**Strong standard-size smart servo for robot joints**

**Who needs it**
- Builders of small arms, four-legged robots and humanoids. They buy a dozen or two at a time, through distributors who compare price lists line by line.
- They want more torque in the brackets, horns and bus leads that they already own.

**What it must do**
- Turn without end in either direction, and know its angle within a turn as soon as it is switched on, in steps of 0.1° or finer.
- Hold 1.33 kg on a 100 mm lever: 1.3 N·m rated.
- Reach 3.92 N·m (40 kg·cm) at stall. A limb gets blocked now and then, for a second or two.
- Turn at 270°/s unloaded. Ratings are at 7.4 V.
- Lost motion at the output: 1° at most.

**What it must fit**
- Bracket: opening 40.5 × 20.5 mm, screws up to M4 on 48 × 10 mm. The output axis is 10 mm from the middle of that pattern, toward one end. The bracket's face is 15 mm below the output's tip.
- Horns: 25-tooth spline, 5.9 mm across, hub 4 mm deep, M3 screw.
- Bus: half-duplex TTL, 6 to 7.4 V, daisy-chained through two three-pin sockets of 2.5 mm pitch, 3 A a contact.

**Limits**
- Height 55 mm at most, output included.
- Mass 100 g at most.
- Indoors, dry, light dust, 10 to 35 °C.

**Volume and cost**
- 15,000 a year.
- Works cost USD 50 or less. Distributors reopen the price every year.

**Who makes it**
- A machine shop for small precision parts. Its finest gear hob is module 0.3, and its smallest reamer is 2 mm.

---

**Design decisions**

**1. The blocked limb sets the loads.** The payload asks for 1.33 × 9.81 × 0.1 = 1.3 N·m, held. A blocked limb brings 3.92 N·m. The output wheel that I fit into a 20 mm body has a pitch radius of 8.8 mm, so its teeth carry 3.92 / 0.0088 = 445 N at stall and 148 N at the rated torque.

**2. A 17 mm motor, worked hard.** The body takes a Ø17 × 22 coreless brushed motor of 1.2 Ω and 4.62 mN·m/A. A brushless motor needs six transistors instead of four and has to know its rotor's angle, which the cost aim doesn't allow. I limit the current to 4.1 A. Less 0.3 A of drag, that gives 3.8 × 4.62 = 17.6 mN·m.

**3. Four meshes on three axes.** I estimate 0.89 for the meshes and 0.83 for the pins, and the output's upper bush takes up to 0.13 N·m. The ratio must then be at least (3.92 + 0.13) / (0.0176 × 0.74) = 311.
- Three equal stages would need 6.8:1 each. Against a 44-tooth output wheel that leaves a pinion of six or seven teeth.
- Four stages of 11:60, 14:45, 10:49 and 12:44 give 315:1 and 4.1 N·m at the output wheel.
- A separate axis for every gear doesn't fit. The axes are at x = -10, 1.2 and 10.05, and one more step of 8.85 would end in the case wall. So the first and third gears share the centre axis, and a hat-shaped gear stands over the motor pinion on a tower.

**4. The first mesh is finer than our hobs.** At module 0.3 the 8.85 mm centres give 10:49, with ten teeth as the fewest that I allow on a pinion. That makes 283:1 in all and 3.7 N·m, which is too little. Module 0.25 gives 11:60, so these two gears are metal injection moulded with their teeth.

**5. Hardened teeth, and pinions apart from wheels.** In the last mesh 445 / (4.3 × 0.4) is 259 MPa. With a form factor of about 2.3 the roots see some 600 MPa, so the loaded gears are case-hardened 16MnCr5. The motor pinion and first pinion are lightly loaded and run against hardened wheels; they are 42CrMo4 and aren't quenched. A hob can't run out against a wheel, so in the three compound gears the pinion's teeth continue as a stub into a broached hole in its wheel. Only the stub's tips are tight, by 0.02 mm, and the flanks carry the torque.

**6. A centre pin that turns.** The third pinion is solid with its Ø2.48 pin. The output mesh and the hat mesh push it the same way, so its upper journal takes 0.542 × 445 + 0.814 × 145 = 359 N. At the shoulder that bends it to about 280 MPa. A Ø1.58 journal would see 1,100 MPa. All pin ends run in flanged phosphor bronze bushes, which cost less than four more ball bearings and need a seat of only Ø4.

**7. The output bearings are the tight spot.** They stand 14.8 mm apart. The tooth force is 445 / cos 20° = 474 N, and the upper bearing takes 0.56 of it, 266 N. The lever's own 39 N, at the spline's tip, can add 57 N. With the axis upright, the payload tilts the shaft and adds 1.3 / 0.0148 = 88 N. At the motor's full 4.1 N·m that makes 278 + 57 + 88 = 423 N on the upper bearing and 218 + 18 + 88 = 324 N on the lower one. A 6 × 10 × 2.5 ball bearing has a static rating of 220 N and is too weak in both places.
- The lower one is a 6 × 13 × 3.5 ball bearing, rated at 440 N. Even a train without losses, at 5.5 N·m, would load it with only 407 N. It sits just above the ends of the board screws' holes.
- The same bearing at the top would end 0.2 mm under the case's top face, with no wall to hold it. So the shaft turns there in a phosphor bronze bush, 6 × 10 × 2.5, which sees 423 / (6 × 2.5) = 28 MPa. With a friction of 0.1 it takes 423 × 0.1 × 0.003 = 0.13 N·m.

**8. The motor stands beside the electronics.** With the socket board under the motor, the motor's end would rise from z = 3.6 to 13.8 and the servo would be 58 mm tall. Side by side it is 48.2 mm.

**9. A milled aluminium case in three pieces.**
- Moulded nylon is cheaper, but the upper centre bush presses its seat with 359 / (4 × 1.7) = 53 MPa, and the motor's heat would have no way out.
- Die-cast zinc would turn some 39 g of case into 95 g, and the servo into about 148 g.
- Die-cast aluminium needs draft, and the wall beside the output wheel is only 0.85 mm. Its seats would still be milled.
- So the case is 6061-T6, milled and anodised. The top piece carries the ears, the middle one the motor and gears, and the bottom one the screw threads.

**10. The angle is read at the output.** A potentiometer has a gap in its track, so it can't read the whole turn. A magnet poled across its diameter hangs from the shaft over a 12-bit sensor: 360 / 4096 = 0.088°. The magnet is 1.8 mm above the board, so the sensor comes in a flat package, under 1 mm high. The sockets' pins come up within 3 mm of that axis, so the sensor has its own board, 6 mm above the power board on two spacers and a ten-pin header.

**11. Cables.** The two bus sockets are in parallel behind windows in the long sides. Two motor wires run along the floor under them to a keyed plug. A polyester film insulates the floor.

**Making**
- Case pieces: milled from bar, with all bearing and bush seats of a piece cut in one set-up.
- Output shaft: metal injection moulded with its 25 serrations, so nobody cuts a spline; then tapped, hobbed, case-hardened and ground on the journals.
- First wheel and motor pinion: metal injection moulded, with broached holes.
- Other gears: turned and hobbed. The hat and third pinions are ground on their journals after hardening.
- Bushes: turned. The 2.5 and 6 mm bores are reamed; the 1.6 mm ones are under our smallest reamer and are sized with a round broach.
- Magnet holder: turned. Insulator: die cut. Circuit boards: etched in panels, placed and reflowed.
- Bought: motor, ball bearing, magnet, sockets, headers, spacers, screws.

**Assembly and service**
1. Press the bushes into the middle and top case, the ball bearing into the middle case, and the first, hat and third pinions into their wheels.
2. Bond the pinion to the motor shaft, push the motor up into its bore and screw it to the deck.
3. Slide the first gear sideways into the tower's slot, where it meets the motor pinion. Add the hat gear, the output shaft and the third gear, whose pin passes through the first gear.
4. Grease the teeth and the shaft's upper journal and put on the top case. It brings the output's upper bush, which overhangs the third wheel.
5. Bond magnet and holder into the shaft from below; let them cure with the spline down.
6. Screw in the board stack, plug in the motor and close the bottom case.
7. Tighten four M2 × 35 screws from the top.

For service, take out the same four screws, hold the case together and turn it onto its top. The bottom case lifts off the boards and the gears stay in place.

**Check against the brief**
- Endless turning, absolute angle: met, 0.088° steps of the 0.1° allowed.
- Rated torque and payload: met for the output bearings; with the payload level with the spline's tip, the upper bush sees at most 88 + 19 + 88 = 195 N, or 13 MPa, and the lower bearing 69 + 6 + 88 = 163 N on its 440 N. The upper centre bush sees 359 / 3 / (2.5 × 1.65) = 29 MPa; slow-running phosphor bronze bears about 40. A payload further out along the axis needs a bearing of its own. A lasting hold is missed on heat. The motor takes 1.54 A and loses 1.54² × 1.2 = 2.85 W. Over 0.0068 m² of case at 10 W/m²K that is a rise of 42 K, and of 52 K once the winding is at 90 °C and has a quarter more resistance. In a 35 °C room the case would then reach 87 °C, which burns fingers. So the firmware lets the limb sink slowly before a thermistor shows 60 °C at the case; in rooms above 8 °C a lasting full hold then needs a metal bracket that draws off heat. Its size has to be worked out and tested, and the buyer asked whether we may require it.
- Stall torque: to be tested. With the losses that I estimate, the output wheel gets 4.09 N·m; less 0.13 in the upper bush that leaves 3.96 N·m, only 1% over the target. If it falls short, the current limit must rise. The output bearings are strong enough by calculation, with 324 N on the lower one's 440 N and 28 MPa in the upper bush. Repeated stalls are to be tested too, since the upper centre bush sees 87 MPa and the centre pin bends to about 700 MPa at its lower shoulder (231 N × 4.55 mm / 1.5 mm³), times about 1.7 for the notch of its fillet. Before release the pin's fatigue, also at the rated torque, and the winding's heat at 4.1² × 1.2 = 20 W have to be worked out.
- Speed: to be tested. It comes to 14,500 / 315 = 46 rpm, or 276°/s, at 7.4 V, only 2% over the target, and motors vary by more. So the motor's order must ask for at least 270 / 6 × 315 = 14,175 rpm with the train.
- Lost motion: met by calculation, about 0.5° of the 1° allowed, of which the last mesh gives 0.04 / 8.8 = 0.26°. Wear of the output's upper bush adds to it and is to be tested.
- Bracket and horn: met. The body is 40 × 20 mm, four Ø4.5 holes stand on 48 × 10 mm with their middle 10 mm from the output axis, the ears' undersides are 15 mm below the tip, and 4.3 mm of spline is exposed for the horn's 4 mm hub, with an M3 thread inside.
- Supply and bus: stall draws about 2.9 A at 7.4 V with a cold winding, inside the contacts' 3 A. Missed with a hot winding, whose resistance is higher, at 6 V, where it would draw 3.6 A, and while the output turns at the current limit, with up to 4.1 A; there the servo is fed through both sockets or its limit comes down, which costs stall torque; the buyer has to choose. A chain that draws more than 3 A is fed at both ends. The TTL link is to be tested.
- Height: met, 48.2 mm of 55 mm. Mass: met by calculation, 92 g of 100 g.
- Dust and temperature: to be tested. The windows aren't sealed.
- Works cost: not costed; parts and hours have to be priced against the USD 50 before release. The brushed motor, the bronze bushes, the single ball bearing and the moulded spline serve it.
- 15,000 a year: not shown; the machine hours for 45,000 case pieces and 90,000 hobbed gears have to be worked out.
- Still open: there is no brake, so a limb drops when the supply is cut. That could hurt someone, so the instructions in the box call for a stop, spring or counterweight on any limb that could hit or trap a person. Whether that is enough is a question for the buyer, not yet answered. The upper seam's lip has 0.05 mm of play a side, which the upper bush's position shares.

To the buyer: the 60 °C limit is in the firmware and the rule for limbs is in the instructions, so the model that follows shows neither. We don't release the servo without both.

design.py (build123d, millimetres) builds the pieces and their assembly, and ends with product, the parts list, where each made piece names the folder of its shop programs. Its other words: bodies: what moves as one, the first standing still; joins: how the copies of a body hold; joints: a tree, each at 0 in the pose drawn; couples: gears, screws, belts and cables; cables: drawn only; order: each copy with the way it comes from, and how far; show: about six seconds of the product at work; stands: false if it is held, hung or bolted down; mounted: what a wall, door or bench holds; yearly: how many are made in a year; spec: the ratings, loads, sizes and flows of such a product; drives: what moves each axis; tools: tool points with their payload. Part 1 of 2:

FILE: design.py
"""Serial bus smart servo, standard size, 40 kg cm: milled aluminium case, four-stage steel train, magnetic encoder."""
from collections import namedtuple
from math import acos, cos, hypot, pi, radians, sin, sqrt, tan

from build123d import *


# ---- Case. Its three pieces share one origin: the middle of the bottom face.
LENGTH, WIDTH, CORNER_R = 40, 20, 2
SEAM_LOW, SEAM_HIGH, SEAM_BREAK = 11.9, 27.8, 0.1
SEAT_Z, SHOULDER_Z, PLATEAU_Z, BOSS_Z = 40, 41.6, 43.05, 43.9
PLATEAU_W, PLATEAU_END, PLATEAU_R = 17.2, 15.1, 2
BOSS_D, SHAFT_HOLE_D = 12.8, 6.3
EDGE_BREAK, SHOULDER_BREAK = 0.3, 0.2
SCREW_X, SCREW_Y = 17.7, 7.7
NOTCH_R, NOTCH_NOSE_R = 2.2, 0.8
PLATEAU_MARGIN = 1.4  # the reliefs' chamfer stops this far from the plateau
SKIRT, LIP_H, LIP_PLAY = 0.7, 1.2, 0.05  # a lip locates each seam
LOW_REBATE_W = 18.5  # the lower lip follows the bay, inside the screw holes
LUG_X, LUG_R, LUG_GAP = -18.7, 5, 10  # a flat lug and a gap in the lower lip let the bottom case on one way round only
WINDOW_X, WINDOW_W, WINDOW_SILL = -5.4, 10.2, 6.5
FLOOR_T, BAY_W = 1.3, 17.3
M2, M2_CLEAR, M2_PITCH = 2, 2.2, 0.4
CASE_THREAD_TOP, CASE_THREAD_END = 10.5, 4.7
LEAD_IN = 0.3  # at the mouths of seats and bores

# Ears: the standard servo mounting, four holes on 48 x 10
EAR_SPAN, EAR_W, EAR_Z, EAR_T = 54.6, 18.4, 33.2, 2.4
EAR_TIP_R, EAR_BLEND_R, EAR_BREAK = 1, 3, 0.25
EAR_BREAK_FROM = 22  # the chamfer mill can't come nearer the wall
MOUNT_X, MOUNT_Y, MOUNT_D, MOUNT_SLOT = 24, 5, 4.5, 2.7

# ---- Gear train, 315 : 1
PRESSURE_ANGLE = 20
# Backlash comes off each gear's teeth: most at the motor, whose bore is cut from the other side.
# With the play at pins and bushes the output has 0.5 degrees of lost motion.
BACKLASH, MOTOR_BACKLASH = 0.02, 0.05
Gear = namedtuple("Gear", "module teeth shift backlash topping", defaults=(0,))  # topping: modules turned off the tips, to leave them a land
# The fine first mesh is metal injection moulded. Its shifts sum to -0.1, which closes its centres from 8.875 to the 8.85 of the next two
MOTOR_PINION, FIRST_WHEEL = Gear(0.25, 11, 0.4, BACKLASH, 0.1), Gear(0.25, 60, -0.5, MOTOR_BACKLASH)
FIRST_PINION, HAT_WHEEL = Gear(0.3, 14, 0.6, BACKLASH, 0.1), Gear(0.3, 45, -0.6, BACKLASH)
HAT_PINION, THIRD_WHEEL = Gear(0.3, 10, 0.5, BACKLASH, 0.1), Gear(0.3, 49, -0.5, BACKLASH)
THIRD_PINION, OUTPUT_WHEEL = Gear(0.4, 12, 0.6, BACKLASH, 0.1), Gear(0.4, 44, -0.6, BACKLASH)
PINION_BREAK = 0.1
OUT_X = -10
CENTRE_X = OUT_X + OUTPUT_WHEEL.module * (OUTPUT_WHEEL.teeth + THIRD_PINION.teeth) / 2
FAR_X = CENTRE_X + HAT_WHEEL.module * (HAT_WHEEL.teeth + FIRST_PINION.teeth) / 2

# Deck, and the tower that carries the hat gear over the motor pinion
DECK_Z, DECK_W = 28.4, 16.4
TOWER_D, TOWER_Z = 6.4, 34.4
PINION_ROOM_D = 3.9  # drilled right through the tower; its upper end is reamed for the bush
MESH_SLOT_D, MESH_SLOT_Z, MESH_SLOT_H = 15.8, 28.6, 1.7

# Gear room in the top case
WHEEL_ROOM_D, HAT_ROOM_W, WHEEL_ROOM_Z = 18.3, 16.6, 37.5  # the hat gear's room also clears the motor screws' heads
THIRD_ROOM_D, PINION_WAY_W, BEARING_WAY_W, CEILING_Z = 15.6, 10, 11, 40.3

# Pins and bushes. The hat pinion and the third pinion are each cut on their own pin, which turns in bronze bushes
JOURNAL_BORE, PIN_PLAY, PIN_CHAMFER = 1.6, 0.02, 0.15  # pressed in, a bush closes by half of the play
CENTRE_BORE = 2.5  # the centre pin carries both last meshes, and under the third pinion the first gear runs on it
# It turns with its gear and has shoulders, so its upper journal is as thick as its lower end, where a plain loose pin would be 1.6
JOURNAL_D, CENTRE_PIN_D = JOURNAL_BORE - PIN_PLAY, CENTRE_BORE - PIN_PLAY
PIN_FILLET, COLLAR_D, COLLAR_T = 0.25, 3.7, 0.2  # the collar keeps the two centre pinions' teeth apart
BUSH_SEAT_D, BUSH_SEAT_DEPTH, BUSH_L, BUSH_TIGHT = 4, 2.1, 1.7, 0.02
BUSH_FLANGE_D, BUSH_FLANGE_T, BUSH_CHAMFER = 5, 0.4, 0.2
END_FLOAT = 0.05  # at each end of a gear
JOURNAL_L = BUSH_L + BUSH_FLANGE_T + END_FLOAT

# Compound gears: each pinion's teeth run on as a stub into its wheel's broached hole, and carry the torque. Flanks and roots are clear.
# Only the stub's tips are tight; the bushes' flanges or the cover keep the wheel on.
Stub = namedtuple("Stub", "d minor")  # over the tips, and inside the hole's teeth
FIRST_STUB, HAT_STUB, THIRD_STUB = Stub(4.6, 4), Stub(3.3, 2.8), Stub(5.4, 4.5)
STUB_TIGHT, STUB_FLANK_PLAY, STUB_LEAD = 0.02, 0.005, 0.2
FIRST_Z = DECK_Z + BUSH_FLANGE_T + END_FLOAT
FIRST_WHEEL_T, FIRST_PINION_L = 1, 2.4
CENTRE_PIN_Z = FIRST_Z - JOURNAL_L
COLLAR_Z = FIRST_Z + FIRST_WHEEL_T + FIRST_PINION_L + END_FLOAT
THIRD_Z = COLLAR_Z + COLLAR_T
GEARS_TOP = CEILING_Z - BUSH_FLANGE_T - END_FLOAT
THIRD_WHEEL_Z, THIRD_WHEEL_T, THIRD_RECESS_D, THIRD_RECESS = 37.4, 2.3, 11.6, 0.4
THIRD_HUB_D = 4.2  # thrust face above the stub
HAT_Z, HAT_BRIM_T, HAT_D, HAT_CROWN_T, HAT_BREAK = 30.4, 1.5, 10, 1.2, 0.3
HAT_BORE = 8  # covers the tower
HAT_PINION_Z = TOWER_Z + BUSH_FLANGE_T + END_FLOAT
SPINDLE_Z = HAT_PINION_Z - JOURNAL_L
MOTOR_PINION_Z, MOTOR_PINION_L, MOTOR_PINION_PLAY = 28.2, 2.1, 0.02  # its rim is too thin for a press fit: the flat drives it, and it is bonded on

# Output shaft. Its spline is the standard 25T servo spline: 90 degree V serrations, 5.9 across, with an M3 hole
SPLINE_TEETH, SPLINE_D, SPLINE_ROOT_D, SPLINE_TOP, SPLINE_CHAMFER = 25, 5.9, 5.25, 48.2, 0.55
SPLINE_Z, SPLINE_RUN_OUT = BOSS_Z, 1  # the grooves rise out of the shaft above the bush's journal
M3, M3_PITCH, M3_DRILL, HORN_THREAD_L, HORN_DRILL_L, HORN_SINK_D = 3, 0.5, 2.5, 6, 7, 3.8
SHAFT_Z, NECK_D, HUB_D, HUB_Z = 24.6, 6.8, 10, 30.6
SHAFT_L = SPLINE_TOP - SHAFT_Z
OUTPUT_WHEEL_Z, OUTPUT_WHEEL_T, TOOTH_BREAK, SHAFT_FILLET = 32.8, 4.3, 0.2, 0.5
PLUG_D, PLUG_L, PLUG_BORE_L = 3.5, 2.8, 3.6  # for the magnet holder
CORE_D, CORE_L, CORE_DRAFT = 3.3, 14, 1  # the shaft is metal injection moulded with its spline, and cored out from below

# Below, the shaft turns in a 686 open ball bearing, static rating 440 N, which takes up to 324 N at stall.
# Above, where a ball bearing for the 423 N has no room, it turns in a bronze bush
BEARING_BORE, BEARING_D, BEARING_W, BEARING_TIGHT = 6, 13, 3.5, 0.005
OUTPUT_BORE, OUTPUT_BUSH_D, OUTPUT_BUSH_L, OUTPUT_FLOAT = 6, 10, 2.5, 0.1
LOW_SEAT_D, HIGH_SEAT_D = BEARING_D - BEARING_TIGHT, OUTPUT_BUSH_D - BUSH_TIGHT  # the outer ring and the bush are pressed in
INNER_RING_D, OUTER_RING_BORE, CAGE_SINK = 8.2, 11.2, 0.15
ABUTMENT_D, ABUTMENT_RELIEF = 11, 0.2  # the case bears on the outer ring only
LOW_BEARING_Z, HIGH_BUSH_Z = DECK_Z - BEARING_W, 40.2
HIGH_SEAT_Z = HIGH_BUSH_Z + OUTPUT_BUSH_L

# Coreless motor, size 1722
MOTOR_D, MOTOR_L, MOTOR_Z, MOTOR_BORE_D = 17, 22, 25.6, 17.04
MOTOR_PILOT_D, MOTOR_PILOT_H, PILOT_ROOM_D, PILOT_ROOM_H = 6, 1, 6.2, 1.2
MOTOR_SHAFT_D, MOTOR_SHAFT_FLAT, MOTOR_SHAFT_IN, MOTOR_CAP_L = 1.5, 1.3, 18, 2
MOTOR_SCREW_Y, MOTOR_THREAD_L, MOTOR_SCREW_L = 6, 3, 5
TAG_Y, TAG_W, TAG_T, TAG_H = 5.9, 1.4, 0.3, 1.6

# Encoder magnet and its holder
MAGNET_D, MAGNET_T = 6, 2.5
GLUE_PLAY, MAGNET_SUNK = 0.05, 0.1  # the magnet is bonded in the cup and the plug in the shaft, so the lower bearing's journal keeps its size
HOLDER_D, HOLDER_FLOOR, HOLDER_ROOM_D = 7.5, 1.1, 8.8
MAGNET_Z = SHAFT_Z - HOLDER_FLOOR - MAGNET_T

# Boards, each about the output axis
BOARD_T, BOARD_D, POWER_Z = 1, 16.8, 11.2
SPACER_D, SPACER_L, SPACER_PILOT_D, SPACER_PILOT_L, SPACER_HOLE = 3.5, 6, 2.8, 0.8, 2.9
CONTROL_Z = POWER_Z + BOARD_T + SPACER_L
LEDGE_Z = CONTROL_Z + BOARD_T
BOARD_SCREW_X, BOARD_SCREW_Y, BOARD_SCREW_L, BOARD_THREAD_L = -3.2, 5.2, 12, 4.3  # the holes end under the ball bearing's seat
CONTROL_END, POWER_END, POWER_STEP_X, POWER_STEP_W, MOTOR_CUTOUT_D, BOARD_CORNER_R = 10.8, 12.6, 7.8, 15.6, 18, 0.6
HEADER_X, HEADER_PITCH, HEADER_ROWS, HEADER_PIN, HEADER_HOLE, HEADER_TAIL = -5.5, 1.27, 5, 0.4, 0.65, 0.7
HEADER_BODY, HEADER_POST, RECEPTACLE_BODY, RECEPTACLE_WAY = (3.4, 6.4, 1.5), 3, (3, 6.7, 4.4), 0.45
BAY_END, BAY_R = 3.4, 2.9
SENSOR_BAY_X0, SENSOR_BAY_X1, SENSOR_BAY_W, SENSOR_BAY_R, SENSOR_BAY_Z = -11.2, 0.3, 15, 2.9, 23.4
HEADER_BAY_X, HEADER_BAY_W = -14.9, 7
INSULATOR_T, INSULATOR_PLAY = 0.25, 0.3

# The motor's lead, its keyed plug, and the shrouded socket under the power board, 2 mm pitch
LEAD_X, LEAD_PITCH, LEAD_PIN_D, LEAD_PIN_IN, LEAD_HOLE = -2.5, 2, 0.6, 3.6, 0.8
SHROUD_W, SHROUD_L, SHROUD_H, SHROUD_WALL, SHROUD_FLOOR = 4, 6, 4.2, 0.5, 1
LEAD_PLUG_Z, LEAD_PLUG_PLAY, LEAD_KEY_W, BARB, BARB_Z, BARB_H = 5, 0.05, 1.2, 0.35, 2.8, 0.9
WIRE_D, WIRE_BEND_R = 1.2, 3.7

# Bus sockets: Molex 5268-03A, 2.5 mm pitch, for the 5264 plug
SOCKET_W, SOCKET_H, SOCKET_L, SOCKET_FACE_Y = 9.9, 4.9, 7.9, 8.5
SOCKET_WALL, SOCKET_DEPTH, SOCKET_KEY, SOCKET_LEAD, SOCKET_RIB, SOCKET_NOTCH = 0.6, 5.2, 1.2, 0.15, 0.6, 0.5
SOCKET_SLIT, SOCKET_SLIT_Z, LATCH_AT, LATCH_L, LATCH_Z, LATCH_H = 0.25, 2.8, 1.1, 3.3, 2.9, 1.7
SOCKET_PITCH, CONTACT_D, CONTACT_Z, CONTACT_TIP, CONTACT_ROW, CONTACT_TAIL, CONTACT_HOLE = 2.5, 0.7, 1.9, 0.6, 6.6, 1.8, 0.85

# Case screws, 5 mm deep in the bottom case's threads
CASE_SCREW_L, HEAD_D, HEAD_H, HEAD_ROUND, HEAD_BREAK = 35, 3.7, 1.5, 0.35, 0.2
HEX_AF, HEX_DEPTH, HEX_SINK_D, KNURLS, KNURL_DEPTH = 1.5, 1.1, 1.9, 40, 0.06
WASHER_D, WASHER_BORE, WASHER_T, WASHER_SPLIT = 3.3, 2.2, 0.5, 0.2  # GB/T 93 spring washer, pressed flat

# ISO 7045 M2 pan heads, on the motor and the boards
PAN_D, PAN_H = 4, 1.6

UP = (Align.CENTER, Align.CENTER, Align.MIN)
DOWN = (Align.CENTER, Align.CENTER, Align.MAX)
CASE_SCREWS = [(sx * SCREW_X, sy * SCREW_Y) for sx, sy in ((-1, -1), (1, -1), (1, 1), (-1, 1))]
MOUNTS = [(sx * MOUNT_X, sy * MOUNT_Y) for sx, sy in ((-1, -1), (-1, 1), (1, 1), (1, -1))]
MOTOR_SCREWS = [(FAR_X, s * MOTOR_SCREW_Y) for s in (-1, 1)]
BOARD_HOLES = [(BOARD_SCREW_X, s * BOARD_SCREW_Y) for s in (-1, 1)]
BOARD_SCREWS = [(OUT_X + x, y) for x, y in BOARD_HOLES]
HEADER_PINS = [(HEADER_X + s * HEADER_PITCH / 2, (k - (HEADER_ROWS - 1) / 2) * HEADER_PITCH) for s in (-1, 1) for k in range(HEADER_ROWS)]
SOCKET_PINS = [(WINDOW_X - OUT_X + i * SOCKET_PITCH, s * (SOCKET_FACE_Y - CONTACT_ROW)) for s in (-1, 1) for i in (-1, 0, 1)]
LEAD_PINS = [(LEAD_X, s * LEAD_PITCH / 2) for s in (1, -1)]


def level(z):
    return Plane.XY.offset(z)


def rim(part, z):
    """The outer edges of the part's flat faces at height z."""
    return [e for f in part.faces().filter_by(Plane.XY) if abs(f.center().Z - z) < 1e-6 for e in f.outer_wire().edges()]


def mouth(part, d, z):
    """The round edges of diameter d at height z."""
    return [e for e in part.edges().filter_by(GeomType.CIRCLE) if abs(e.radius - d / 2) < 1e-6 and abs(e.arc_center.Z - z) < 1e-6]


# ---- Outlines of the case
def body_outline():
    with BuildSketch() as s:
        RectangleRounded(LENGTH, WIDTH, CORNER_R)
    return s.sketch


def lip_outline(play=0):
    """The rebate inside the skirt at the upper seam; with play, the lip that enters it."""
    with BuildSketch() as s:
        RectangleRounded(LENGTH - 2 * (SKIRT + play), WIDTH - 2 * (SKIRT + play), CORNER_R - SKIRT - play)
    return s.sketch


def low_lip_outline(play=0):
    """The same at the lower seam."""
    return stadium(OUT_X, FAR_X, LOW_REBATE_W - 2 * play)


def keyed_rebate():
    """The rebate at the lower seam, with the lug left standing at the output's end."""
    rebate = low_lip_outline()
    with BuildSketch() as s:
        add(rebate)
        with Locations((LUG_X, 0)):
            Rectangle(LENGTH, WIDTH, align=(Align.MAX, Align.CENTER), mode=Mode.SUBTRACT)
        fillet(s.vertices().group_by(Axis.X)[0], LUG_R)
    return s.sketch


def stadium(x0, x1, width):
    with BuildSketch() as s:
        with Locations(((x0 + x1) / 2, 0)):
            SlotCenterToCenter(x1 - x0, width)
    return s.sketch


def round_ended(x0, x1, width, corner_r):
    """Round about x0, and square with round corners at x1."""
    with BuildSketch() as s:
        with Locations((x0, 0)):
            Circle(width / 2)
            Rectangle(x1 - x0, width, align=(Align.MIN, Align.CENTER))
        fillet(s.vertices().group_by(Axis.X)[-1], corner_r)
    return s.sketch


def ear_outline():
    with BuildSketch() as s:
        RectangleRounded(LENGTH, WIDTH, CORNER_R)
        RectangleRounded(EAR_SPAN, EAR_W, EAR_TIP_R)
        fillet([v for v in s.vertices() if abs(abs(v.Y) - EAR_W / 2) < 1e-6 and abs(v.X) < LENGTH / 2], EAR_BLEND_R)
    return s.sketch


def keyhole_outline():
    """One mounting hole about its centre, with its slot toward +x."""
    with BuildSketch() as s:
        Circle(MOUNT_D / 2)
        Rectangle(EAR_SPAN / 2 - MOUNT_X + MOUNT_SLOT, MOUNT_SLOT, align=(Align.MIN, Align.CENTER))
    return s.sketch


def shoulder_outline():
    """The top of the case, with a relief round each screw head."""
    with BuildSketch() as s:
        Rectangle(LENGTH, WIDTH)
        with GridLocations(2 * (SCREW_X + NOTCH_R), 2 * (SCREW_Y + NOTCH_R), 2, 2):
            RectangleRounded(4 * NOTCH_R, 4 * NOTCH_R, NOTCH_R, mode=Mode.SUBTRACT)
        fillet([v for v in s.vertices() if abs(v.X) > LENGTH / 2 - 1e-6 or abs(v.Y) > WIDTH / 2 - 1e-6], NOTCH_NOSE_R)
    return s.sketch


def plateau_outline(margin=0):
    return round_ended(OUT_X, PLATEAU_END + margin, PLATEAU_W + 2 * margin, PLATEAU_R + margin)


def wheel_room():
    slot = stadium(OUT_X, FAR_X, HAT_ROOM_W)
    with BuildSketch() as s:
        add(slot)
        with Locations((OUT_X, 0)):
            Circle(WHEEL_ROOM_D / 2)
    return s.sketch


def third_room():
    ways = [stadium(OUT_X, CENTRE_X, BEARING_WAY_W), stadium(CENTRE_X, FAR_X, PINION_WAY_W)]
    with BuildSketch() as s:
        add(ways)
        with Locations((CENTRE_X, 0)):
            Circle(THIRD_ROOM_D / 2)
    return s.sketch


def deck_outline():
    return stadium(OUT_X, FAR_X, DECK_W)


def board_bay():
    return round_ended(OUT_X, BAY_END, BAY_W, BAY_R)


def sensor_bay():
    header_way = stadium(HEADER_BAY_X, OUT_X, HEADER_BAY_W)
    with BuildSketch() as s:
        add(header_way)
        with Locations((SENSOR_BAY_X0, 0)):
            RectangleRounded(SENSOR_BAY_X1 - SENSOR_BAY_X0, SENSOR_BAY_W, SENSOR_BAY_R, align=(Align.MIN, Align.CENTER))
        with Locations((OUT_X, 0)):
            Circle(HOLDER_ROOM_D / 2)
    return s.sketch


def motor_bay():
    return stadium(OUT_X, FAR_X, BAY_W)


# ---- Case
def make_top_case():
    body, rebate, ears, keyhole = body_outline(), lip_outline(), ear_outline(), keyhole_outline()
    shoulder, plateau, margin = shoulder_outline(), plateau_outline(), plateau_outline(PLATEAU_MARGIN)
    low_room, high_room = wheel_room(), third_room()
    with BuildPart() as p:
        # ears, chamfered except at their roots
        with BuildSketch(level(EAR_Z)):
            add(ears)
            with Locations(*[Location((x, y), 0 if x > 0 else 180) for x, y in MOUNTS]):
                add(keyhole, mode=Mode.SUBTRACT)
        extrude(amount=EAR_T)
        chamfer(rim(p, EAR_Z) + rim(p, EAR_Z + EAR_T), EAR_BREAK)
        with BuildSketch(level(EAR_Z)):
            add(ears)
            Rectangle(2 * EAR_BREAK_FROM, 2 * WIDTH, mode=Mode.INTERSECT)
            Rectangle(EAR_SPAN, WIDTH - 2 * CORNER_R, mode=Mode.SUBTRACT)
        extrude(amount=EAR_T)
        # body up to the screw seats, shoulder, plateau and boss
        extrude(level(SEAM_HIGH) * body, SEAT_Z - SEAM_HIGH)
        chamfer(rim(p, SEAM_HIGH) + rim(p, SEAT_Z), SEAM_BREAK)
        extrude(level(SEAT_Z - SEAM_BREAK) * shoulder, SHOULDER_Z - SEAT_Z + SEAM_BREAK)
        chamfer(rim(p, SHOULDER_Z), SHOULDER_BREAK)
        with BuildSketch(level(SHOULDER_Z)):
            add(shoulder)
            add(margin, mode=Mode.INTERSECT)
            Rectangle(LENGTH - 2 * NOTCH_NOSE_R, WIDTH - 2 * NOTCH_NOSE_R, mode=Mode.INTERSECT)
        extrude(amount=-SHOULDER_BREAK)
        extrude(level(SHOULDER_Z) * plateau, PLATEAU_Z - SHOULDER_Z)
        chamfer(rim(p, PLATEAU_Z), EDGE_BREAK)
        with Locations((OUT_X, 0, PLATEAU_Z)):
            Cylinder(BOSS_D / 2, BOSS_Z - PLATEAU_Z, align=UP)
        chamfer(rim(p, BOSS_Z), EDGE_BREAK)
        # rebate and gear room
        for outline, top in ((rebate, SEAM_HIGH + LIP_H), (low_room, WHEEL_ROOM_Z), (high_room, CEILING_Z)):
            extrude(level(SEAM_HIGH) * outline, top - SEAM_HIGH, mode=Mode.SUBTRACT)
        # bush seats and screw holes
        with Locations((OUT_X, 0, CEILING_Z)):
            for d, depth in ((HIGH_SEAT_D, HIGH_SEAT_Z - CEILING_Z), (SHAFT_HOLE_D, BOSS_Z - CEILING_Z)):
                Cylinder(d / 2, depth, align=UP, mode=Mode.SUBTRACT)
        with Locations((CENTRE_X, 0, CEILING_Z), (FAR_X, 0, CEILING_Z)):
            Cylinder(BUSH_SEAT_D / 2, BUSH_SEAT_DEPTH, align=UP, mode=Mode.SUBTRACT)
        chamfer(mouth(p, HIGH_SEAT_D, CEILING_Z) + mouth(p, BUSH_SEAT_D, CEILING_Z), LEAD_IN)
        with Locations(*[(x, y, SEAM_HIGH) for x, y in CASE_SCREWS]):
            Cylinder(M2_CLEAR / 2, SEAT_Z - SEAM_HIGH, align=UP, mode=Mode.SUBTRACT)
    return p.part


def make_middle_case():
    body, rebate, lip, deck = body_outline(), keyed_rebate(), lip_outline(LIP_PLAY), deck_outline()
    low_bay, high_bay = board_bay(), sensor_bay()
    with BuildPart() as p:
        extrude(level(SEAM_LOW) * body, SEAM_HIGH - SEAM_LOW)
        chamfer(rim(p, SEAM_LOW), SEAM_BREAK)
        # lip, sunk deck and tower
        extrude(level(SEAM_HIGH) * lip, LIP_H)
        chamfer(rim(p, SEAM_HIGH + LIP_H), SHOULDER_BREAK)
        extrude(level(DECK_Z) * deck, LIP_H, mode=Mode.SUBTRACT)
        with Locations((FAR_X, 0, DECK_Z)):
            Cylinder(TOWER_D / 2, TOWER_Z - DECK_Z, align=UP)
        with Locations((CENTRE_X, 0, MESH_SLOT_Z)):  # the first wheel reaches the motor pinion through this slot
            Cylinder(MESH_SLOT_D / 2, MESH_SLOT_H, align=UP, mode=Mode.SUBTRACT)
        # bearing seat and bush seats
        with Locations((OUT_X, 0, DECK_Z)):
            Cylinder(LOW_SEAT_D / 2, BEARING_W, align=DOWN, mode=Mode.SUBTRACT)
            Cylinder(ABUTMENT_D / 2, BEARING_W + ABUTMENT_RELIEF, align=DOWN, mode=Mode.SUBTRACT)
            Cylinder(HOLDER_ROOM_D / 2, DECK_Z - SENSOR_BAY_Z, align=DOWN, mode=Mode.SUBTRACT)
        with Locations((CENTRE_X, 0, DECK_Z), (FAR_X, 0, TOWER_Z)):
            Cylinder(BUSH_SEAT_D / 2, BUSH_SEAT_DEPTH, align=DOWN, mode=Mode.SUBTRACT)
        chamfer(mouth(p, LOW_SEAT_D, DECK_Z) + mouth(p, BUSH_SEAT_D, DECK_Z) + mouth(p, BUSH_SEAT_D, TOWER_Z), LEAD_IN)
        # from below: rebate, bays for the boards, motor bore
        for outline, top in ((rebate, SEAM_LOW + LIP_H), (low_bay, LEDGE_Z), (high_bay, SENSOR_BAY_Z)):
            extrude(level(SEAM_LOW) * outline, top - SEAM_LOW, mode=Mode.SUBTRACT)
        with Locations((FAR_X, 0, SEAM_LOW)):
            for d, top in ((MOTOR_BORE_D, MOTOR_Z), (PILOT_ROOM_D, MOTOR_Z + PILOT_ROOM_H), (PINION_ROOM_D, TOWER_Z)):
                Cylinder(d / 2, top - SEAM_LOW, align=UP, mode=Mode.SUBTRACT)
        with Locations((FAR_X, 0, SEAM_LOW + LIP_H)):
            Cone(MOTOR_BORE_D / 2 + LEAD_IN, MOTOR_BORE_D / 2 - LEAD_IN, 2 * LEAD_IN, align=UP, mode=Mode.SUBTRACT)
        # screw holes
        with Locations(*[(x, y, SEAM_HIGH + LIP_H) for x, y in CASE_SCREWS + MOTOR_SCREWS]):
            Hole(M2_CLEAR / 2)
        with Locations(*[(x, y, LEDGE_Z) for x, y in BOARD_SCREWS]):
            Cylinder(M2 / 2, BOARD_THREAD_L, align=UP, mode=Mode.SUBTRACT)
            Cylinder((M2 - M2_PITCH) / 2, BOARD_THREAD_L + M2_PITCH, align=UP, mode=Mode.SUBTRACT)
    return p.part


def make_bottom_case():
    body, lip, bay = body_outline(), low_lip_outline(LIP_PLAY), motor_bay()
    with BuildPart() as p:
        extrude(body, SEAM_LOW)
        chamfer(rim(p, 0), EDGE_BREAK)
        extrude(level(SEAM_LOW) * lip, LIP_H)
        chamfer(rim(p, SEAM_LOW + LIP_H), SHOULDER_BREAK)
        extrude(level(FLOOR_T) * bay, SEAM_LOW + LIP_H, mode=Mode.SUBTRACT)
        with Locations((WINDOW_X, 0, WINDOW_SILL)):  # notches that the middle case closes into windows
            Box(WINDOW_W, WIDTH, SEAM_LOW, align=UP, mode=Mode.SUBTRACT)
        with Locations((-LENGTH / 2, 0, SEAM_LOW)):  # gap for the middle case's lug
            Box(LUG_GAP, LUG_GAP, LIP_H, align=UP, mode=Mode.SUBTRACT)
        with Locations(*[(x, y, SEAM_LOW) for x, y in CASE_SCREWS]):
            for d, end in ((M2_CLEAR, CASE_THREAD_TOP), (M2, CASE_THREAD_END), (M2 - M2_PITCH, CASE_THREAD_END - 2 * M2_PITCH)):
                Cylinder(d / 2, SEAM_LOW - end, align=DOWN, mode=Mode.SUBTRACT)
    return p.part


def make_insulator():
    outline = stadium(OUT_X, -OUT_X, BAY_W - 2 * INSULATOR_PLAY)
    with BuildPart() as p:
        extrude(outline, INSULATOR_T)
    return p.part


# ---- Gears
def tip_d(gear):
    return gear.module * (gear.teeth + 2 + 2 * (gear.shift - gear.topping))


def root_d(gear):
    return gear.module * (gear.teeth - 2.5 + 2 * gear.shift)


def meshed(turn, gear, mate, side):
    """The angle at which a mate's teeth stand in the gaps of a gear turned by turn. side: the way from gear to mate. In degrees."""
    return (side + 180 + 180 / mate.teeth - (turn - side) * gear.teeth / mate.teeth) % (360 / mate.teeth)


def tooth_points(gear, inside_d, outside_d, play=0):
    """For each tooth the points of its two involute flanks between two diameters, in order round the gear; a tooth stands on +x. play: mm added to each flank."""
    involute = lambda a: tan(a) - a
    pressure, pitch_r = radians(PRESSURE_ANGLE), gear.module * gear.teeth / 2
    base_r = pitch_r * cos(pressure)
    thickness = gear.module * (pi / 2 + 2 * gear.shift * tan(pressure)) - gear.backlash + 2 * play / cos(pressure)
    half = lambda r: thickness / (2 * pitch_r) + involute(pressure) - involute(acos(min(1, base_r / r)))
    flank = [(inside_d + (outside_d - inside_d) * k / 4) / 2 for k in range(5)]
    polar = lambda r, a: (r * cos(a), r * sin(a))
    return [([polar(r, a - half(r)) for r in flank], [polar(r, a + half(r)) for r in reversed(flank)]) for a in (2 * pi * k / gear.teeth for k in range(gear.teeth))]


def toothed(gear, inside_d, outside_d, play=0):
    teeth = tooth_points(gear, inside_d, outside_d, play)
    with BuildSketch() as s:
        with BuildLine():
            for (rising, falling), (following, _) in zip(teeth, teeth[1:] + teeth[:1]):
                ThreePointArc(*rising[:3])
                ThreePointArc(*rising[2:])
                RadiusArc(rising[-1], falling[0], -outside_d / 2)
                ThreePointArc(*falling[:3])
                ThreePointArc(*falling[2:])
                RadiusArc(falling[-1], following[0], -inside_d / 2)
        make_face()
    return s.sketch


def gear_outline(gear):
    """It reaches just past the tips, which are the blank's."""
    return toothed(gear, root_d(gear), tip_d(gear) + 0.02)


def stub_hole(pinion, stub):
    return toothed(pinion, stub.minor, stub.d - STUB_TIGHT, STUB_FLANK_PLAY)


def turned(profile):
    """The section (r, z) of a turned piece, ready to revolve about z."""
    with BuildSketch(Plane.XZ) as s:
        with BuildLine():
            Polyline(*profile, close=True)
        make_face()
    return s.sketch


def cut_gear(profile, gear, hole=None, corners=()):
    """A round blank with teeth along it, and a broached hole if it has one. corners: the roots (r, z) of its pins, which are rounded."""
    section, teeth = turned(profile), gear_outline(gear)
    height = max(z for _, z in profile)
    with BuildPart() as p:
        revolve(section, Axis.Z)
        for r, z in corners:
            fillet(mouth(p, 2 * r, z), PIN_FILLET)
        extrude(teeth, height, mode=Mode.INTERSECT)
        if hole:
            extrude(hole, height, mode=Mode.SUBTRACT)
    return p.part


def pinion_outside(gear, stub, stub_l, length):
    """The toothed part (r, z) of a pinion that stands on its stub."""
    r, tip = stub.d / 2, tip_d(gear) / 2
    return [(r - STUB_LEAD, 0), (r, STUB_LEAD), (r, stub_l), (tip, stub_l), (tip, length - PINION_BREAK), (tip - PINION_BREAK, length)]


def flatted(play=0):
    """The section of the motor shaft's end, its flat toward +x; with play, the hole that is bonded on it."""
    d = MOTOR_SHAFT_D + play
    with BuildSketch() as s:
        Circle(d / 2)
        with Locations((MOTOR_SHAFT_FLAT - MOTOR_SHAFT_D / 2 + play / 2, 0)):
            Rectangle(d, d, align=(Align.MIN, Align.CENTER), mode=Mode.SUBTRACT)
    return s.sketch


def motor_pinion_profile():
    tip = tip_d(MOTOR_PINION) / 2
    return [(0, 0), (tip - PINION_BREAK, 0), (tip, PINION_BREAK), (tip, MOTOR_PINION_L), (0, MOTOR_PINION_L)]


def make_motor_pinion():
    return cut_gear(motor_pinion_profile(), MOTOR_PINION, flatted(MOTOR_PINION_PLAY))


def make_first_wheel():
    tip = tip_d(FIRST_WHEEL) / 2
    return cut_gear([(0, 0), (tip, 0), (tip, FIRST_WHEEL_T), (0, FIRST_WHEEL_T)], FIRST_WHEEL, stub_hole(FIRST_PINION, FIRST_STUB))


def first_pinion_profile():
    bore, length = CENTRE_BORE / 2, FIRST_WHEEL_T + FIRST_PINION_L
    return [(bore + PIN_CHAMFER, 0), *pinion_outside(FIRST_PINION, FIRST_STUB, FIRST_WHEEL_T, length), (bore + PIN_FILLET, length), (bore, length - PIN_FILLET), (bore, PIN_CHAMFER)]


def make_first_pinion():
    return cut_gear(first_pinion_profile(), FIRST_PINION)


def make_hat_wheel():
    tip, drum, ceiling = tip_d(HAT_WHEEL) / 2, HAT_D / 2, HAT_PINION_Z - HAT_Z
    top = ceiling + HAT_CROWN_T
    profile = [(HAT_BORE / 2, 0), (tip, 0), (tip, HAT_BRIM_T), (drum, HAT_BRIM_T), (drum, top - HAT_BREAK), (drum - HAT_BREAK, top), (0, top), (0, ceiling), (HAT_BORE / 2, ceiling)]
    return cut_gear(profile, HAT_WHEEL, stub_hole(HAT_PINION, HAT_STUB))


def hat_pinion_profile():
    """From the end of its lower journal up."""
    r, top = JOURNAL_D / 2, GEARS_TOP - SPINDLE_Z
    teeth = [(radius, z + JOURNAL_L) for radius, z in pinion_outside(HAT_PINION, HAT_STUB, HAT_CROWN_T, top - JOURNAL_L)]
    end = top + JOURNAL_L
    return [(0, 0), (r - PIN_CHAMFER, 0), (r, PIN_CHAMFER), (r, JOURNAL_L), *teeth, (r, top), (r, end - PIN_CHAMFER), (r - PIN_CHAMFER, end), (0, end)]


def make_hat_pinion():
    return cut_gear(hat_pinion_profile(), HAT_PINION)


def make_third_wheel():
    tip, recess, web = tip_d(THIRD_WHEEL) / 2, THIRD_RECESS_D / 2, THIRD_WHEEL_T - THIRD_RECESS
    profile = [(0, 0), (tip, 0), (tip, THIRD_WHEEL_T), (recess + THIRD_RECESS, THIRD_WHEEL_T), (recess, web), (0, web)]
    return cut_gear(profile, THIRD_WHEEL, stub_hole(THIRD_PINION, THIRD_STUB))


def third_pinion_profile():
    """From the lower end of the centre pin up: pin, collar, teeth, stub, hub and journal."""
    pin, collar, tip, stub, hub = (d / 2 for d in (CENTRE_PIN_D, COLLAR_D, tip_d(THIRD_PINION), THIRD_STUB.d, THIRD_HUB_D))
    stub_top, end = THIRD_WHEEL_Z + THIRD_WHEEL_T - THIRD_RECESS, GEARS_TOP + JOURNAL_L
    points = [(0, CENTRE_PIN_Z), (pin - LEAD_IN, CENTRE_PIN_Z), (pin, CENTRE_PIN_Z + LEAD_IN), (pin, COLLAR_Z), (collar, COLLAR_Z), (collar, THIRD_Z),
              (tip - PINION_BREAK, THIRD_Z), (tip, THIRD_Z + PINION_BREAK), (tip, THIRD_WHEEL_Z),
              (stub, THIRD_WHEEL_Z), (stub, stub_top - STUB_LEAD), (stub - STUB_LEAD, stub_top), (hub, stub_top), (hub, GEARS_TOP),
              (pin, GEARS_TOP), (pin, end - PIN_CHAMFER), (pin - PIN_CHAMFER, end), (0, end)]
    return [(r, z - CENTRE_PIN_Z) for r, z in points]


def centre_pin_roots():
    return [(CENTRE_PIN_D / 2, z - CENTRE_PIN_Z) for z in (COLLAR_Z, GEARS_TOP)]


def make_third_pinion():
    return cut_gear(third_pinion_profile(), THIRD_PINION, corners=centre_pin_roots())


def shaft_profile():
    """The output shaft's outside (r, z), from its lower end up."""
    journal, high_journal, neck, hub, tip, spline = (BEARING_BORE + BEARING_TIGHT) / 2, (OUTPUT_BORE - PIN_PLAY) / 2, NECK_D / 2, HUB_D / 2, tip_d(OUTPUT_WHEEL) / 2, SPLINE_D / 2
    wheel_top, thrust = OUTPUT_WHEEL_Z + OUTPUT_WHEEL_T, HIGH_BUSH_Z - OUTPUT_FLOAT
    points = [(journal - LEAD_IN, SHAFT_Z), (journal, SHAFT_Z + LEAD_IN), (journal, DECK_Z), (neck, DECK_Z), (neck, HUB_Z), (hub, HUB_Z), (hub, OUTPUT_WHEEL_Z),
              (tip - TOOTH_BREAK, OUTPUT_WHEEL_Z), (tip, OUTPUT_WHEEL_Z + TOOTH_BREAK), (tip, wheel_top - TOOTH_BREAK), (tip - TOOTH_BREAK, wheel_top),
              (neck, wheel_top), (neck, thrust), (high_journal, thrust), (high_journal, HIGH_SEAT_Z),
              (spline, SPLINE_Z - SPLINE_RUN_OUT), (spline, SPLINE_TOP - SPLINE_CHAMFER), (spline - SPLINE_CHAMFER, SPLINE_TOP)]
    return [(r, z - SHAFT_Z) for r, z in points]


def shaft_corners():
    """The inside corners (r, z) that are rounded for the quench."""
    return [(d / 2, z - SHAFT_Z) for d, z in ((NECK_D, HUB_Z), (HUB_D, OUTPUT_WHEEL_Z), (NECK_D, OUTPUT_WHEEL_Z + OUTPUT_WHEEL_T))]


def spline_groove():
    """One V groove on +x, at full depth from z = 0 up, with its run-out below."""
    root, depth = SPLINE_ROOT_D / 2, (SPLINE_D - SPLINE_ROOT_D) / 2
    with BuildPart() as p:
        with BuildSketch() as section:
            Polygon((root, 0), (root + depth, -depth), (root + depth, depth), align=None)
        extrude(amount=SPLINE_TOP - SPLINE_Z)
        extrude(section.sketch, hypot(depth, SPLINE_RUN_OUT), dir=(depth, 0, -SPLINE_RUN_OUT))
    return p.part


def splined_shaft(profile):
    """The shaft as it is moulded: the profile (r, z) with its rounded corners, the spline and the core from below."""
    section, serration = turned([(0, 0), *profile, (0, SHAFT_L)]), spline_groove()
    with BuildPart() as p:
        revolve(section, Axis.Z)
        fillet([edge for r, z in shaft_corners() for edge in mouth(p, 2 * r, z)], SHAFT_FILLET)
        with Locations((0, 0, SPLINE_Z - SHAFT_Z)):
            with PolarLocations(0, SPLINE_TEETH):
                add(serration, mode=Mode.SUBTRACT)
        Cone(CORE_D / 2, CORE_D / 2 - CORE_L * tan(radians(CORE_DRAFT)), CORE_L, align=UP, mode=Mode.SUBTRACT)
        fillet(rim(p, CORE_L), SHAFT_FILLET)
    return p.part


def make_output_shaft():
    blank, teeth = splined_shaft(shaft_profile()), gear_outline(OUTPUT_WHEEL)
    with BuildPart() as p:
        add(blank)
        with BuildSketch(level(OUTPUT_WHEEL_Z - SHAFT_Z)):
            Circle(WIDTH / 2)
            add(teeth, mode=Mode.SUBTRACT)
        extrude(amount=OUTPUT_WHEEL_T, mode=Mode.SUBTRACT)
        with Locations((0, 0, SHAFT_L)):  # for the horn screw
            CounterSinkHole(M3 / 2, HORN_SINK_D / 2, HORN_THREAD_L, 90)
            Cylinder(M3_DRILL / 2, HORN_DRILL_L, align=DOWN, mode=Mode.SUBTRACT)
        Cylinder(PLUG_D / 2, PLUG_BORE_L, align=UP, mode=Mode.SUBTRACT)  # for the magnet holder
        chamfer(mouth(p, PLUG_D, 0), LEAD_IN)
    return p.part


def pin_bush(bore_d):
    """Its flange lies on z = 0, the shank points down."""
    bore, shank, flange = bore_d / 2, (BUSH_SEAT_D + BUSH_TIGHT) / 2, BUSH_FLANGE_D / 2
    section = turned([(bore, -BUSH_L), (shank - BUSH_CHAMFER, -BUSH_L), (shank, BUSH_CHAMFER - BUSH_L), (shank, 0), (flange, 0), (flange, BUSH_FLANGE_T),
                      (bore + LEAD_IN, BUSH_FLANGE_T), (bore, BUSH_FLANGE_T - LEAD_IN)])
    with BuildPart() as p:
        revolve(section, Axis.Z)
    return p.part


def make_centre_bush():
    return pin_bush(CENTRE_BORE)


def make_journal_bush():
    return pin_bush(JOURNAL_BORE)


def make_output_bush():
    """Its lower face, which takes the shaft's thrust, is z = 0."""
    with BuildPart() as p:
        Cylinder(OUTPUT_BUSH_D / 2, OUTPUT_BUSH_L, align=UP)
        chamfer(rim(p, OUTPUT_BUSH_L), BUSH_CHAMFER)
        Hole(OUTPUT_BORE / 2)
        chamfer(mouth(p, OUTPUT_BORE, 0), PIN_CHAMFER)
    return p.part


def ring(outside_d, bore, height):
    with BuildPart() as p:
        Cylinder(outside_d / 2, height, align=UP)
        Hole(bore / 2)
    return p.part


def make_magnet_holder():
    """Its top face, which lies on the shaft's end, is z = 0."""
    cup, plug, seat, depth = HOLDER_D / 2, (PLUG_D - GLUE_PLAY) / 2, (MAGNET_D + GLUE_PLAY) / 2, HOLDER_FLOOR + MAGNET_T + MAGNET_SUNK
    section = turned([(cup, 0), (plug, 0), (plug, PLUG_L - LEAD_IN), (plug - LEAD_IN, PLUG_L), (0, PLUG_L),
                      (0, -HOLDER_FLOOR), (seat, -HOLDER_FLOOR), (seat, LEAD_IN - depth), (seat + LEAD_IN, -depth), (cup, -depth)])
    with BuildPart() as p:
        revolve(section, Axis.Z)
    return p.part


# ---- Boards
def power_outline():
    with BuildSketch() as s:
        Circle(BOARD_D / 2)
        Rectangle(POWER_STEP_X, BOARD_D, align=(Align.MIN, Align.CENTER))
        with Locations((POWER_STEP_X, 0)):
            Rectangle(POWER_END - POWER_STEP_X, POWER_STEP_W, align=(Align.MIN, Align.CENTER))
        with Locations((FAR_X - OUT_X, 0)):
            Circle(MOTOR_CUTOUT_D / 2, mode=Mode.SUBTRACT)
        fillet([v for v in s.vertices() if v.X > POWER_STEP_X - 1e-6 and abs(abs(v.Y) - POWER_STEP_W / 2) < 1e-6], BOARD_CORNER_R - 0.1)
    return s.sketch


def control_outline():
    return round_ended(0, CONTROL_END, BOARD_D, BOARD_CORNER_R)


def board(outline, holes):
    with BuildPart() as p:
        extrude(outline, BOARD_T)
        for d, places in holes:
            with Locations(*places):
                Hole(d / 2)
    return p.part


def make_power_board():
    return board(power_outline(), [(SPACER_HOLE, BOARD_HOLES), (HEADER_HOLE, HEADER_PINS), (CONTACT_HOLE, SOCKET_PINS), (LEAD_HOLE, LEAD_PINS)])


def make_control_board():
    return board(control_outline(), [(M2_CLEAR, BOARD_HOLES), (HEADER_HOLE, HEADER_PINS)])


# ---- Bought parts
def make_motor():
    """Its front face is z = 0."""
    with BuildPart() as p:
        Cylinder(MOTOR_D / 2, MOTOR_L, align=DOWN)
        chamfer(rim(p, 0) + rim(p, -MOTOR_L), LEAD_IN)
        with Locations((0, 0, MOTOR_CAP_L - MOTOR_L)):  # seam of the brush cap
            Torus(MOTOR_D / 2, 0.15, mode=Mode.SUBTRACT)
        Cylinder(MOTOR_PILOT_D / 2, MOTOR_PILOT_H, align=UP)
        with Locations((0, 0, MOTOR_PILOT_H)):
            Cylinder((MOTOR_SHAFT_D + END_FLOAT) / 2, MOTOR_PILOT_H + MOTOR_SHAFT_IN + END_FLOAT, align=DOWN, mode=Mode.SUBTRACT)
        with GridLocations(0, 2 * MOTOR_SCREW_Y, 1, 2):
            Cylinder(M2 / 2, MOTOR_THREAD_L, align=DOWN, mode=Mode.SUBTRACT)
        with Locations((0, -TAG_Y, -MOTOR_L), (0, TAG_Y, -MOTOR_L)):
            Box(TAG_W, TAG_T, TAG_H, align=DOWN)
    return p.part


def make_motor_rotor():
    end, shoulder = flatted(), MOTOR_PINION_Z - MOTOR_Z
    with BuildPart() as p:
        with Locations((0, 0, shoulder)):
            Cylinder(MOTOR_SHAFT_D / 2, MOTOR_SHAFT_IN + shoulder, align=DOWN)
        extrude(level(shoulder) * end, MOTOR_PINION_L)
        chamfer(rim(p, shoulder + MOTOR_PINION_L), PIN_CHAMFER)
    return p.part


def make_bearing_inner():
    return ring(INNER_RING_D, BEARING_BORE, BEARING_W)


def make_bearing_outer():
    with BuildPart() as p:
        Cylinder(BEARING_D / 2, BEARING_W, align=UP)
        chamfer(p.edges().filter_by(GeomType.CIRCLE), CAGE_SINK)
        Hole(INNER_RING_D / 2 + END_FLOAT)
        with Locations((0, 0, 0), (0, 0, BEARING_W)):
            Cylinder(OUTER_RING_BORE / 2, 2 * CAGE_SINK, mode=Mode.SUBTRACT)
    return p.part


def dowel(d, length, edge):
    with BuildPart() as p:
        Cylinder(d / 2, length, align=UP)
        chamfer(p.edges().filter_by(GeomType.CIRCLE), edge)
    return p.part


def make_case_screw():
    with BuildPart() as p:
        Cylinder(HEAD_D / 2, HEAD_H, align=UP)
        fillet(rim(p, HEAD_H), HEAD_ROUND)
        fillet(rim(p, 0), HEAD_BREAK)
        with BuildSketch(level(HEAD_BREAK + KNURL_DEPTH)):
            with PolarLocations(HEAD_D / 2, KNURLS):
                RegularPolygon(KNURL_DEPTH, 4)
        extrude(amount=HEAD_H - HEAD_ROUND - HEAD_BREAK - 2 * KNURL_DEPTH, mode=Mode.SUBTRACT)
        with BuildSketch(level(HEAD_H)):
            RegularPolygon(HEX_AF / 2, 6, major_radius=False)
        extrude(amount=-HEX_DEPTH, mode=Mode.SUBTRACT)
        with Locations((0, 0, HEAD_H)):
            Cone(0, HEX_SINK_D / 2, HEX_SINK_D / 2, align=DOWN, mode=Mode.SUBTRACT)
        Cylinder(M2 / 2, CASE_SCREW_L, align=DOWN)
        chamfer(rim(p, -CASE_SCREW_L), HEAD_BREAK)
    return p.part


def make_lock_washer():
    with BuildPart() as p:
        Cylinder(WASHER_D / 2, WASHER_T, align=UP)
        Hole(WASHER_BORE / 2)
        Box(WASHER_SPLIT, WASHER_D, WASHER_T, align=(Align.CENTER, Align.MIN, Align.MIN), mode=Mode.SUBTRACT)
    return p.part


def pan_screw(length):
    with BuildPart() as p:
        Cylinder(PAN_D / 2, PAN_H, align=UP)
        fillet(rim(p, PAN_H), PAN_H / 2)
        with BuildSketch(level(PAN_H)):
            Rectangle(PAN_D / 2, M2 / 5)
            Rectangle(M2 / 5, PAN_D / 2)
        extrude(amount=-PAN_H / 2, mode=Mode.SUBTRACT)
        Cylinder(M2 / 2, length, align=DOWN)
        chamfer(rim(p, -length), M2 / 8)
    return p.part

def make_socket():
    """The origin is the middle of its mouth's upper edge, at the board; it opens toward -y."""
    front = Plane.XZ
    with BuildPart() as p:
        with BuildSketch(front) as outside:
            Rectangle(SOCKET_W, SOCKET_H, align=(Align.CENTER, Align.MAX))
            chamfer(outside.vertices().group_by(Axis.Y)[-1].sort_by(Axis.X)[0], SOCKET_KEY)
        extrude(amount=-SOCKET_L)
        with BuildSketch(front) as inside:
            with Locations((0, -SOCKET_WALL)):
                Rectangle(SOCKET_W - 2 * SOCKET_WALL, SOCKET_H - 2 * SOCKET_WALL, align=(Align.CENTER, Align.MAX))
            chamfer(inside.vertices().group_by(Axis.Y)[-1].sort_by(Axis.X)[0], SOCKET_KEY - SOCKET_WALL * (2 - sqrt(2)))
        extrude(amount=-SOCKET_DEPTH, mode=Mode.SUBTRACT)
        chamfer(p.faces().sort_by(Axis.Y)[0].inner_wires()[0].edges(), SOCKET_LEAD)
        with BuildSketch(front.offset(-SOCKET_LEAD)):  # ribs between the contacts
            with Locations((0, -SOCKET_WALL)):
                with GridLocations(SOCKET_PITCH, 0, 2, 1):
                    Circle(SOCKET_RIB / 2)
        extrude(amount=SOCKET_LEAD - SOCKET_DEPTH)
        with BuildSketch(front):  # in both side walls a slit that opens outward in a V, and behind it the latch window
            with Locations((0, -SOCKET_SLIT_Z)):
                Rectangle(SOCKET_W, SOCKET_SLIT)
                with GridLocations(SOCKET_W, 0, 2, 1):
                    RegularPolygon(SOCKET_NOTCH, 4)
        extrude(amount=-LATCH_AT, mode=Mode.SUBTRACT)
        with Locations((0, LATCH_AT + LATCH_L / 2, -LATCH_Z)):
            Box(SOCKET_W, LATCH_L, LATCH_H, mode=Mode.SUBTRACT)
        with GridLocations(SOCKET_PITCH, 0, 3, 1):  # ways for the contacts
            with Locations((0, SOCKET_DEPTH, -CONTACT_Z)):
                Cylinder(CONTACT_D / 2, SOCKET_L, rotation=(-90, 0, 0), align=UP, mode=Mode.SUBTRACT)
            with Locations((0, CONTACT_ROW - CONTACT_D, 0)):
                Box(CONTACT_D + 0.2, SOCKET_L, CONTACT_Z + CONTACT_D, align=(Align.CENTER, Align.MIN, Align.MAX), mode=Mode.SUBTRACT)
    return p.part


def make_socket_contact():
    with BuildPart() as p:
        with BuildLine(Plane.YZ):
            FilletPolyline((CONTACT_TIP, -CONTACT_Z), (CONTACT_ROW, -CONTACT_Z), (CONTACT_ROW, CONTACT_TAIL), radius=CONTACT_D - 0.1)
        with BuildSketch(level(CONTACT_TAIL)):
            with Locations((0, CONTACT_ROW)):
                Circle(CONTACT_D / 2)
        sweep()
        chamfer(p.faces().sort_by(Axis.Y)[0].edges(), PIN_CHAMFER)
    return p.part


def make_header():
    """It stands on the power board's top face, z = 0."""
    tail = BOARD_T + HEADER_TAIL
    with BuildPart() as p:
        Box(*HEADER_BODY, align=UP)
        with Locations(*[(x - HEADER_X, y, -tail) for x, y in HEADER_PINS]):
            Box(HEADER_PIN, HEADER_PIN, tail + HEADER_BODY[2] + HEADER_POST, align=UP)
    return p.part


def make_receptacle():
    """The header's mate. It hangs from the control board's underside, z = 0."""
    with BuildPart() as p:
        Box(*RECEPTACLE_BODY, align=DOWN)
        with Locations(*[(x - HEADER_X, y) for x, y in HEADER_PINS]):
            Box(HEADER_PIN, HEADER_PIN, BOARD_T + HEADER_TAIL, align=UP)
            with Locations((0, 0, -RECEPTACLE_BODY[2])):
                Box(RECEPTACLE_WAY, RECEPTACLE_WAY, HEADER_POST, align=UP, mode=Mode.SUBTRACT)
    return p.part


def make_board_spacer():
    """It stands on the power board's top face, z = 0, with its pilot in the board."""
    with BuildPart() as p:
        Cylinder(SPACER_D / 2, SPACER_L, align=UP)
        Cylinder(SPACER_PILOT_D / 2, SPACER_PILOT_L, align=DOWN)
        Hole(M2_CLEAR / 2)
    return p.part


def make_motor_socket():
    """It hangs from the power board's underside, z = 0."""
    with BuildPart() as p:
        Box(SHROUD_W, SHROUD_L, SHROUD_H, align=DOWN)
        with BuildSketch(level(-SHROUD_FLOOR)):
            Rectangle(SHROUD_W - 2 * SHROUD_WALL, SHROUD_L - 2 * SHROUD_WALL)
            Rectangle(SHROUD_W, LEAD_KEY_W, align=(Align.MAX, Align.CENTER))
        extrude(amount=-SHROUD_H, mode=Mode.SUBTRACT)
        with Locations((0, 0, -BARB_Z - LEAD_PLUG_PLAY)):  # windows for the plug's barbs
            Box(LEAD_KEY_W, SHROUD_L, BARB_H + 2 * LEAD_PLUG_PLAY, align=UP, mode=Mode.SUBTRACT)
        with GridLocations(0, LEAD_PITCH, 1, 2):
            Hole(LEAD_PIN_D / 2)
    return p.part


def make_motor_plug():
    """As it sits in its socket, whose origin it shares."""
    side, key_w = SHROUD_L / 2 - SHROUD_WALL - LEAD_PLUG_PLAY, LEAD_KEY_W - 2 * LEAD_PLUG_PLAY
    with BuildPart() as p:
        with BuildSketch(level(-SHROUD_FLOOR)):
            Rectangle(SHROUD_W - 2 * (SHROUD_WALL + LEAD_PLUG_PLAY), 2 * side)
            Rectangle(SHROUD_W / 2, key_w, align=(Align.MAX, Align.CENTER))
        extrude(amount=SHROUD_FLOOR - LEAD_PLUG_Z)
        with Locations((0, 0, -LEAD_PLUG_Z)):  # grip
            Box(SHROUD_W, SHROUD_L, LEAD_PLUG_Z - SHROUD_H - LEAD_PLUG_PLAY, align=UP)
        with BuildSketch(Plane.YZ):  # a barb at each end, ramped both ways
            with Locations((0, -BARB_Z)):
                Polygon((-side, 0), (side, 0), (side + BARB, BARB_H / 3), (side, BARB_H), (-side, BARB_H), (-side - BARB, BARB_H / 3), align=None)
        extrude(amount=key_w / 2, both=True)
        with GridLocations(0, LEAD_PITCH, 1, 2):
            Cylinder(LEAD_PIN_D / 2, SHROUD_H, align=DOWN, mode=Mode.SUBTRACT)
    return p.part


if __name__ == "__main__":
    centre_bush, journal_bush = make_centre_bush(), make_journal_bush()
    spacer, socket, contact = make_board_spacer(), make_socket(), make_socket_contact()
    inner, outer, case_screw, washer = make_bearing_inner(), make_bearing_outer(), make_case_screw(), make_lock_washer()
    motor_screw, board_screw = pan_screw(MOTOR_SCREW_L), pan_screw(BOARD_SCREW_L)
    motor_contact = dowel(LEAD_PIN_D, LEAD_PIN_IN + CONTACT_TAIL, PIN_CHAMFER)
    OVER = (180, 0, 0)
    third_turn = meshed(0, OUTPUT_WHEEL, THIRD_PINION, 0)
    hat_turn = meshed(third_turn, THIRD_WHEEL, HAT_PINION, 0)
    first_turn = meshed(hat_turn, HAT_WHEEL, FIRST_PINION, 180)
    motor_turn = meshed(first_turn, FIRST_WHEEL, MOTOR_PINION, 0)
    sides = [Location((WINDOW_X, -SOCKET_FACE_Y, POWER_Z)), Location((WINDOW_X, SOCKET_FACE_Y, POWER_Z), (0, 0, 180))]
    assembly = Compound(children=[
        Location() * make_middle_case(),  # Middle case-1
        Location() * make_top_case(),  # Top case-1
        Location() * make_bottom_case(),  # Bottom case-1
        *[Location((x, y, SEAT_Z)) * washer for x, y in CASE_SCREWS],  # Lock washer
        *[Location((x, y, SEAT_Z + WASHER_T)) * case_screw for x, y in CASE_SCREWS],  # Case screw
        Location((0, 0, FLOOR_T)) * make_insulator(),  # Insulator-1
        Location((FAR_X, 0, MOTOR_Z)) * make_motor(),  # Motor-1
        Location((FAR_X, 0, MOTOR_Z), (0, 0, motor_turn)) * make_motor_rotor(),  # Motor rotor-1
        *[Location((x, y, DECK_Z)) * motor_screw for x, y in MOTOR_SCREWS],  # Motor screw
        Location((FAR_X, 0, MOTOR_PINION_Z), (0, 0, motor_turn)) * make_motor_pinion(),  # Motor pinion-1
        Location((CENTRE_X, 0, DECK_Z)) * centre_bush,  # Centre bush-1
        Location((FAR_X, 0, TOWER_Z)) * journal_bush,  # Journal bush-1
        Location((CENTRE_X, 0, CEILING_Z), OVER) * centre_bush,  # Centre bush-2
        Location((FAR_X, 0, CEILING_Z), OVER) * journal_bush,  # Journal bush-2
        Location((CENTRE_X, 0, FIRST_Z), (0, 0, first_turn)) * make_first_wheel(),  # First wheel-1
        Location((CENTRE_X, 0, FIRST_Z), (0, 0, first_turn)) * make_first_pinion(),  # First pinion-1
        Location((FAR_X, 0, HAT_Z), (0, 0, hat_turn)) * make_hat_wheel(),  # Hat wheel-1
        Location((FAR_X, 0, SPINDLE_Z), (0, 0, hat_turn)) * make_hat_pinion(),  # Hat pinion-1
        Location((CENTRE_X, 0, THIRD_WHEEL_Z), (0, 0, third_turn)) * make_third_wheel(),  # Third wheel-1
        Location((CENTRE_X, 0, CENTRE_PIN_Z), (0, 0, third_turn)) * make_third_pinion(),  # Third pinion-1
        Location((OUT_X, 0, SHAFT_Z)) * make_output_shaft(),  # Output shaft-1
        Location((OUT_X, 0, LOW_BEARING_Z)) * inner,  # Bearing inner ring-1
        Location((OUT_X, 0, LOW_BEARING_Z)) * outer,  # Bearing outer ring-1
        Location((OUT_X, 0, HIGH_BUSH_Z)) * make_output_bush(),  # Output bush-1
        Location((OUT_X, 0, SHAFT_Z)) * make_magnet_holder(),  # Magnet holder-1
        Location((OUT_X, 0, MAGNET_Z)) * dowel(MAGNET_D, MAGNET_T, PIN_CHAMFER),  # Encoder magnet-1
        Location((OUT_X, 0, POWER_Z)) * make_power_board(),  # Power board-1
        Location((OUT_X, 0, CONTROL_Z)) * make_control_board(),  # Control board-1
        Location((OUT_X + HEADER_X, 0, POWER_Z + BOARD_T)) * make_header(),  # Board header-1
        Location((OUT_X + HEADER_X, 0, CONTROL_Z)) * make_receptacle(),  # Board receptacle-1
        *[Location((x, y, POWER_Z + BOARD_T)) * spacer for x, y in BOARD_SCREWS],  # Board spacer
        *[Location((x, y, POWER_Z), OVER) * board_screw for x, y in BOARD_SCREWS],  # Board screw
        *[side * socket for side in sides],  # Bus socket
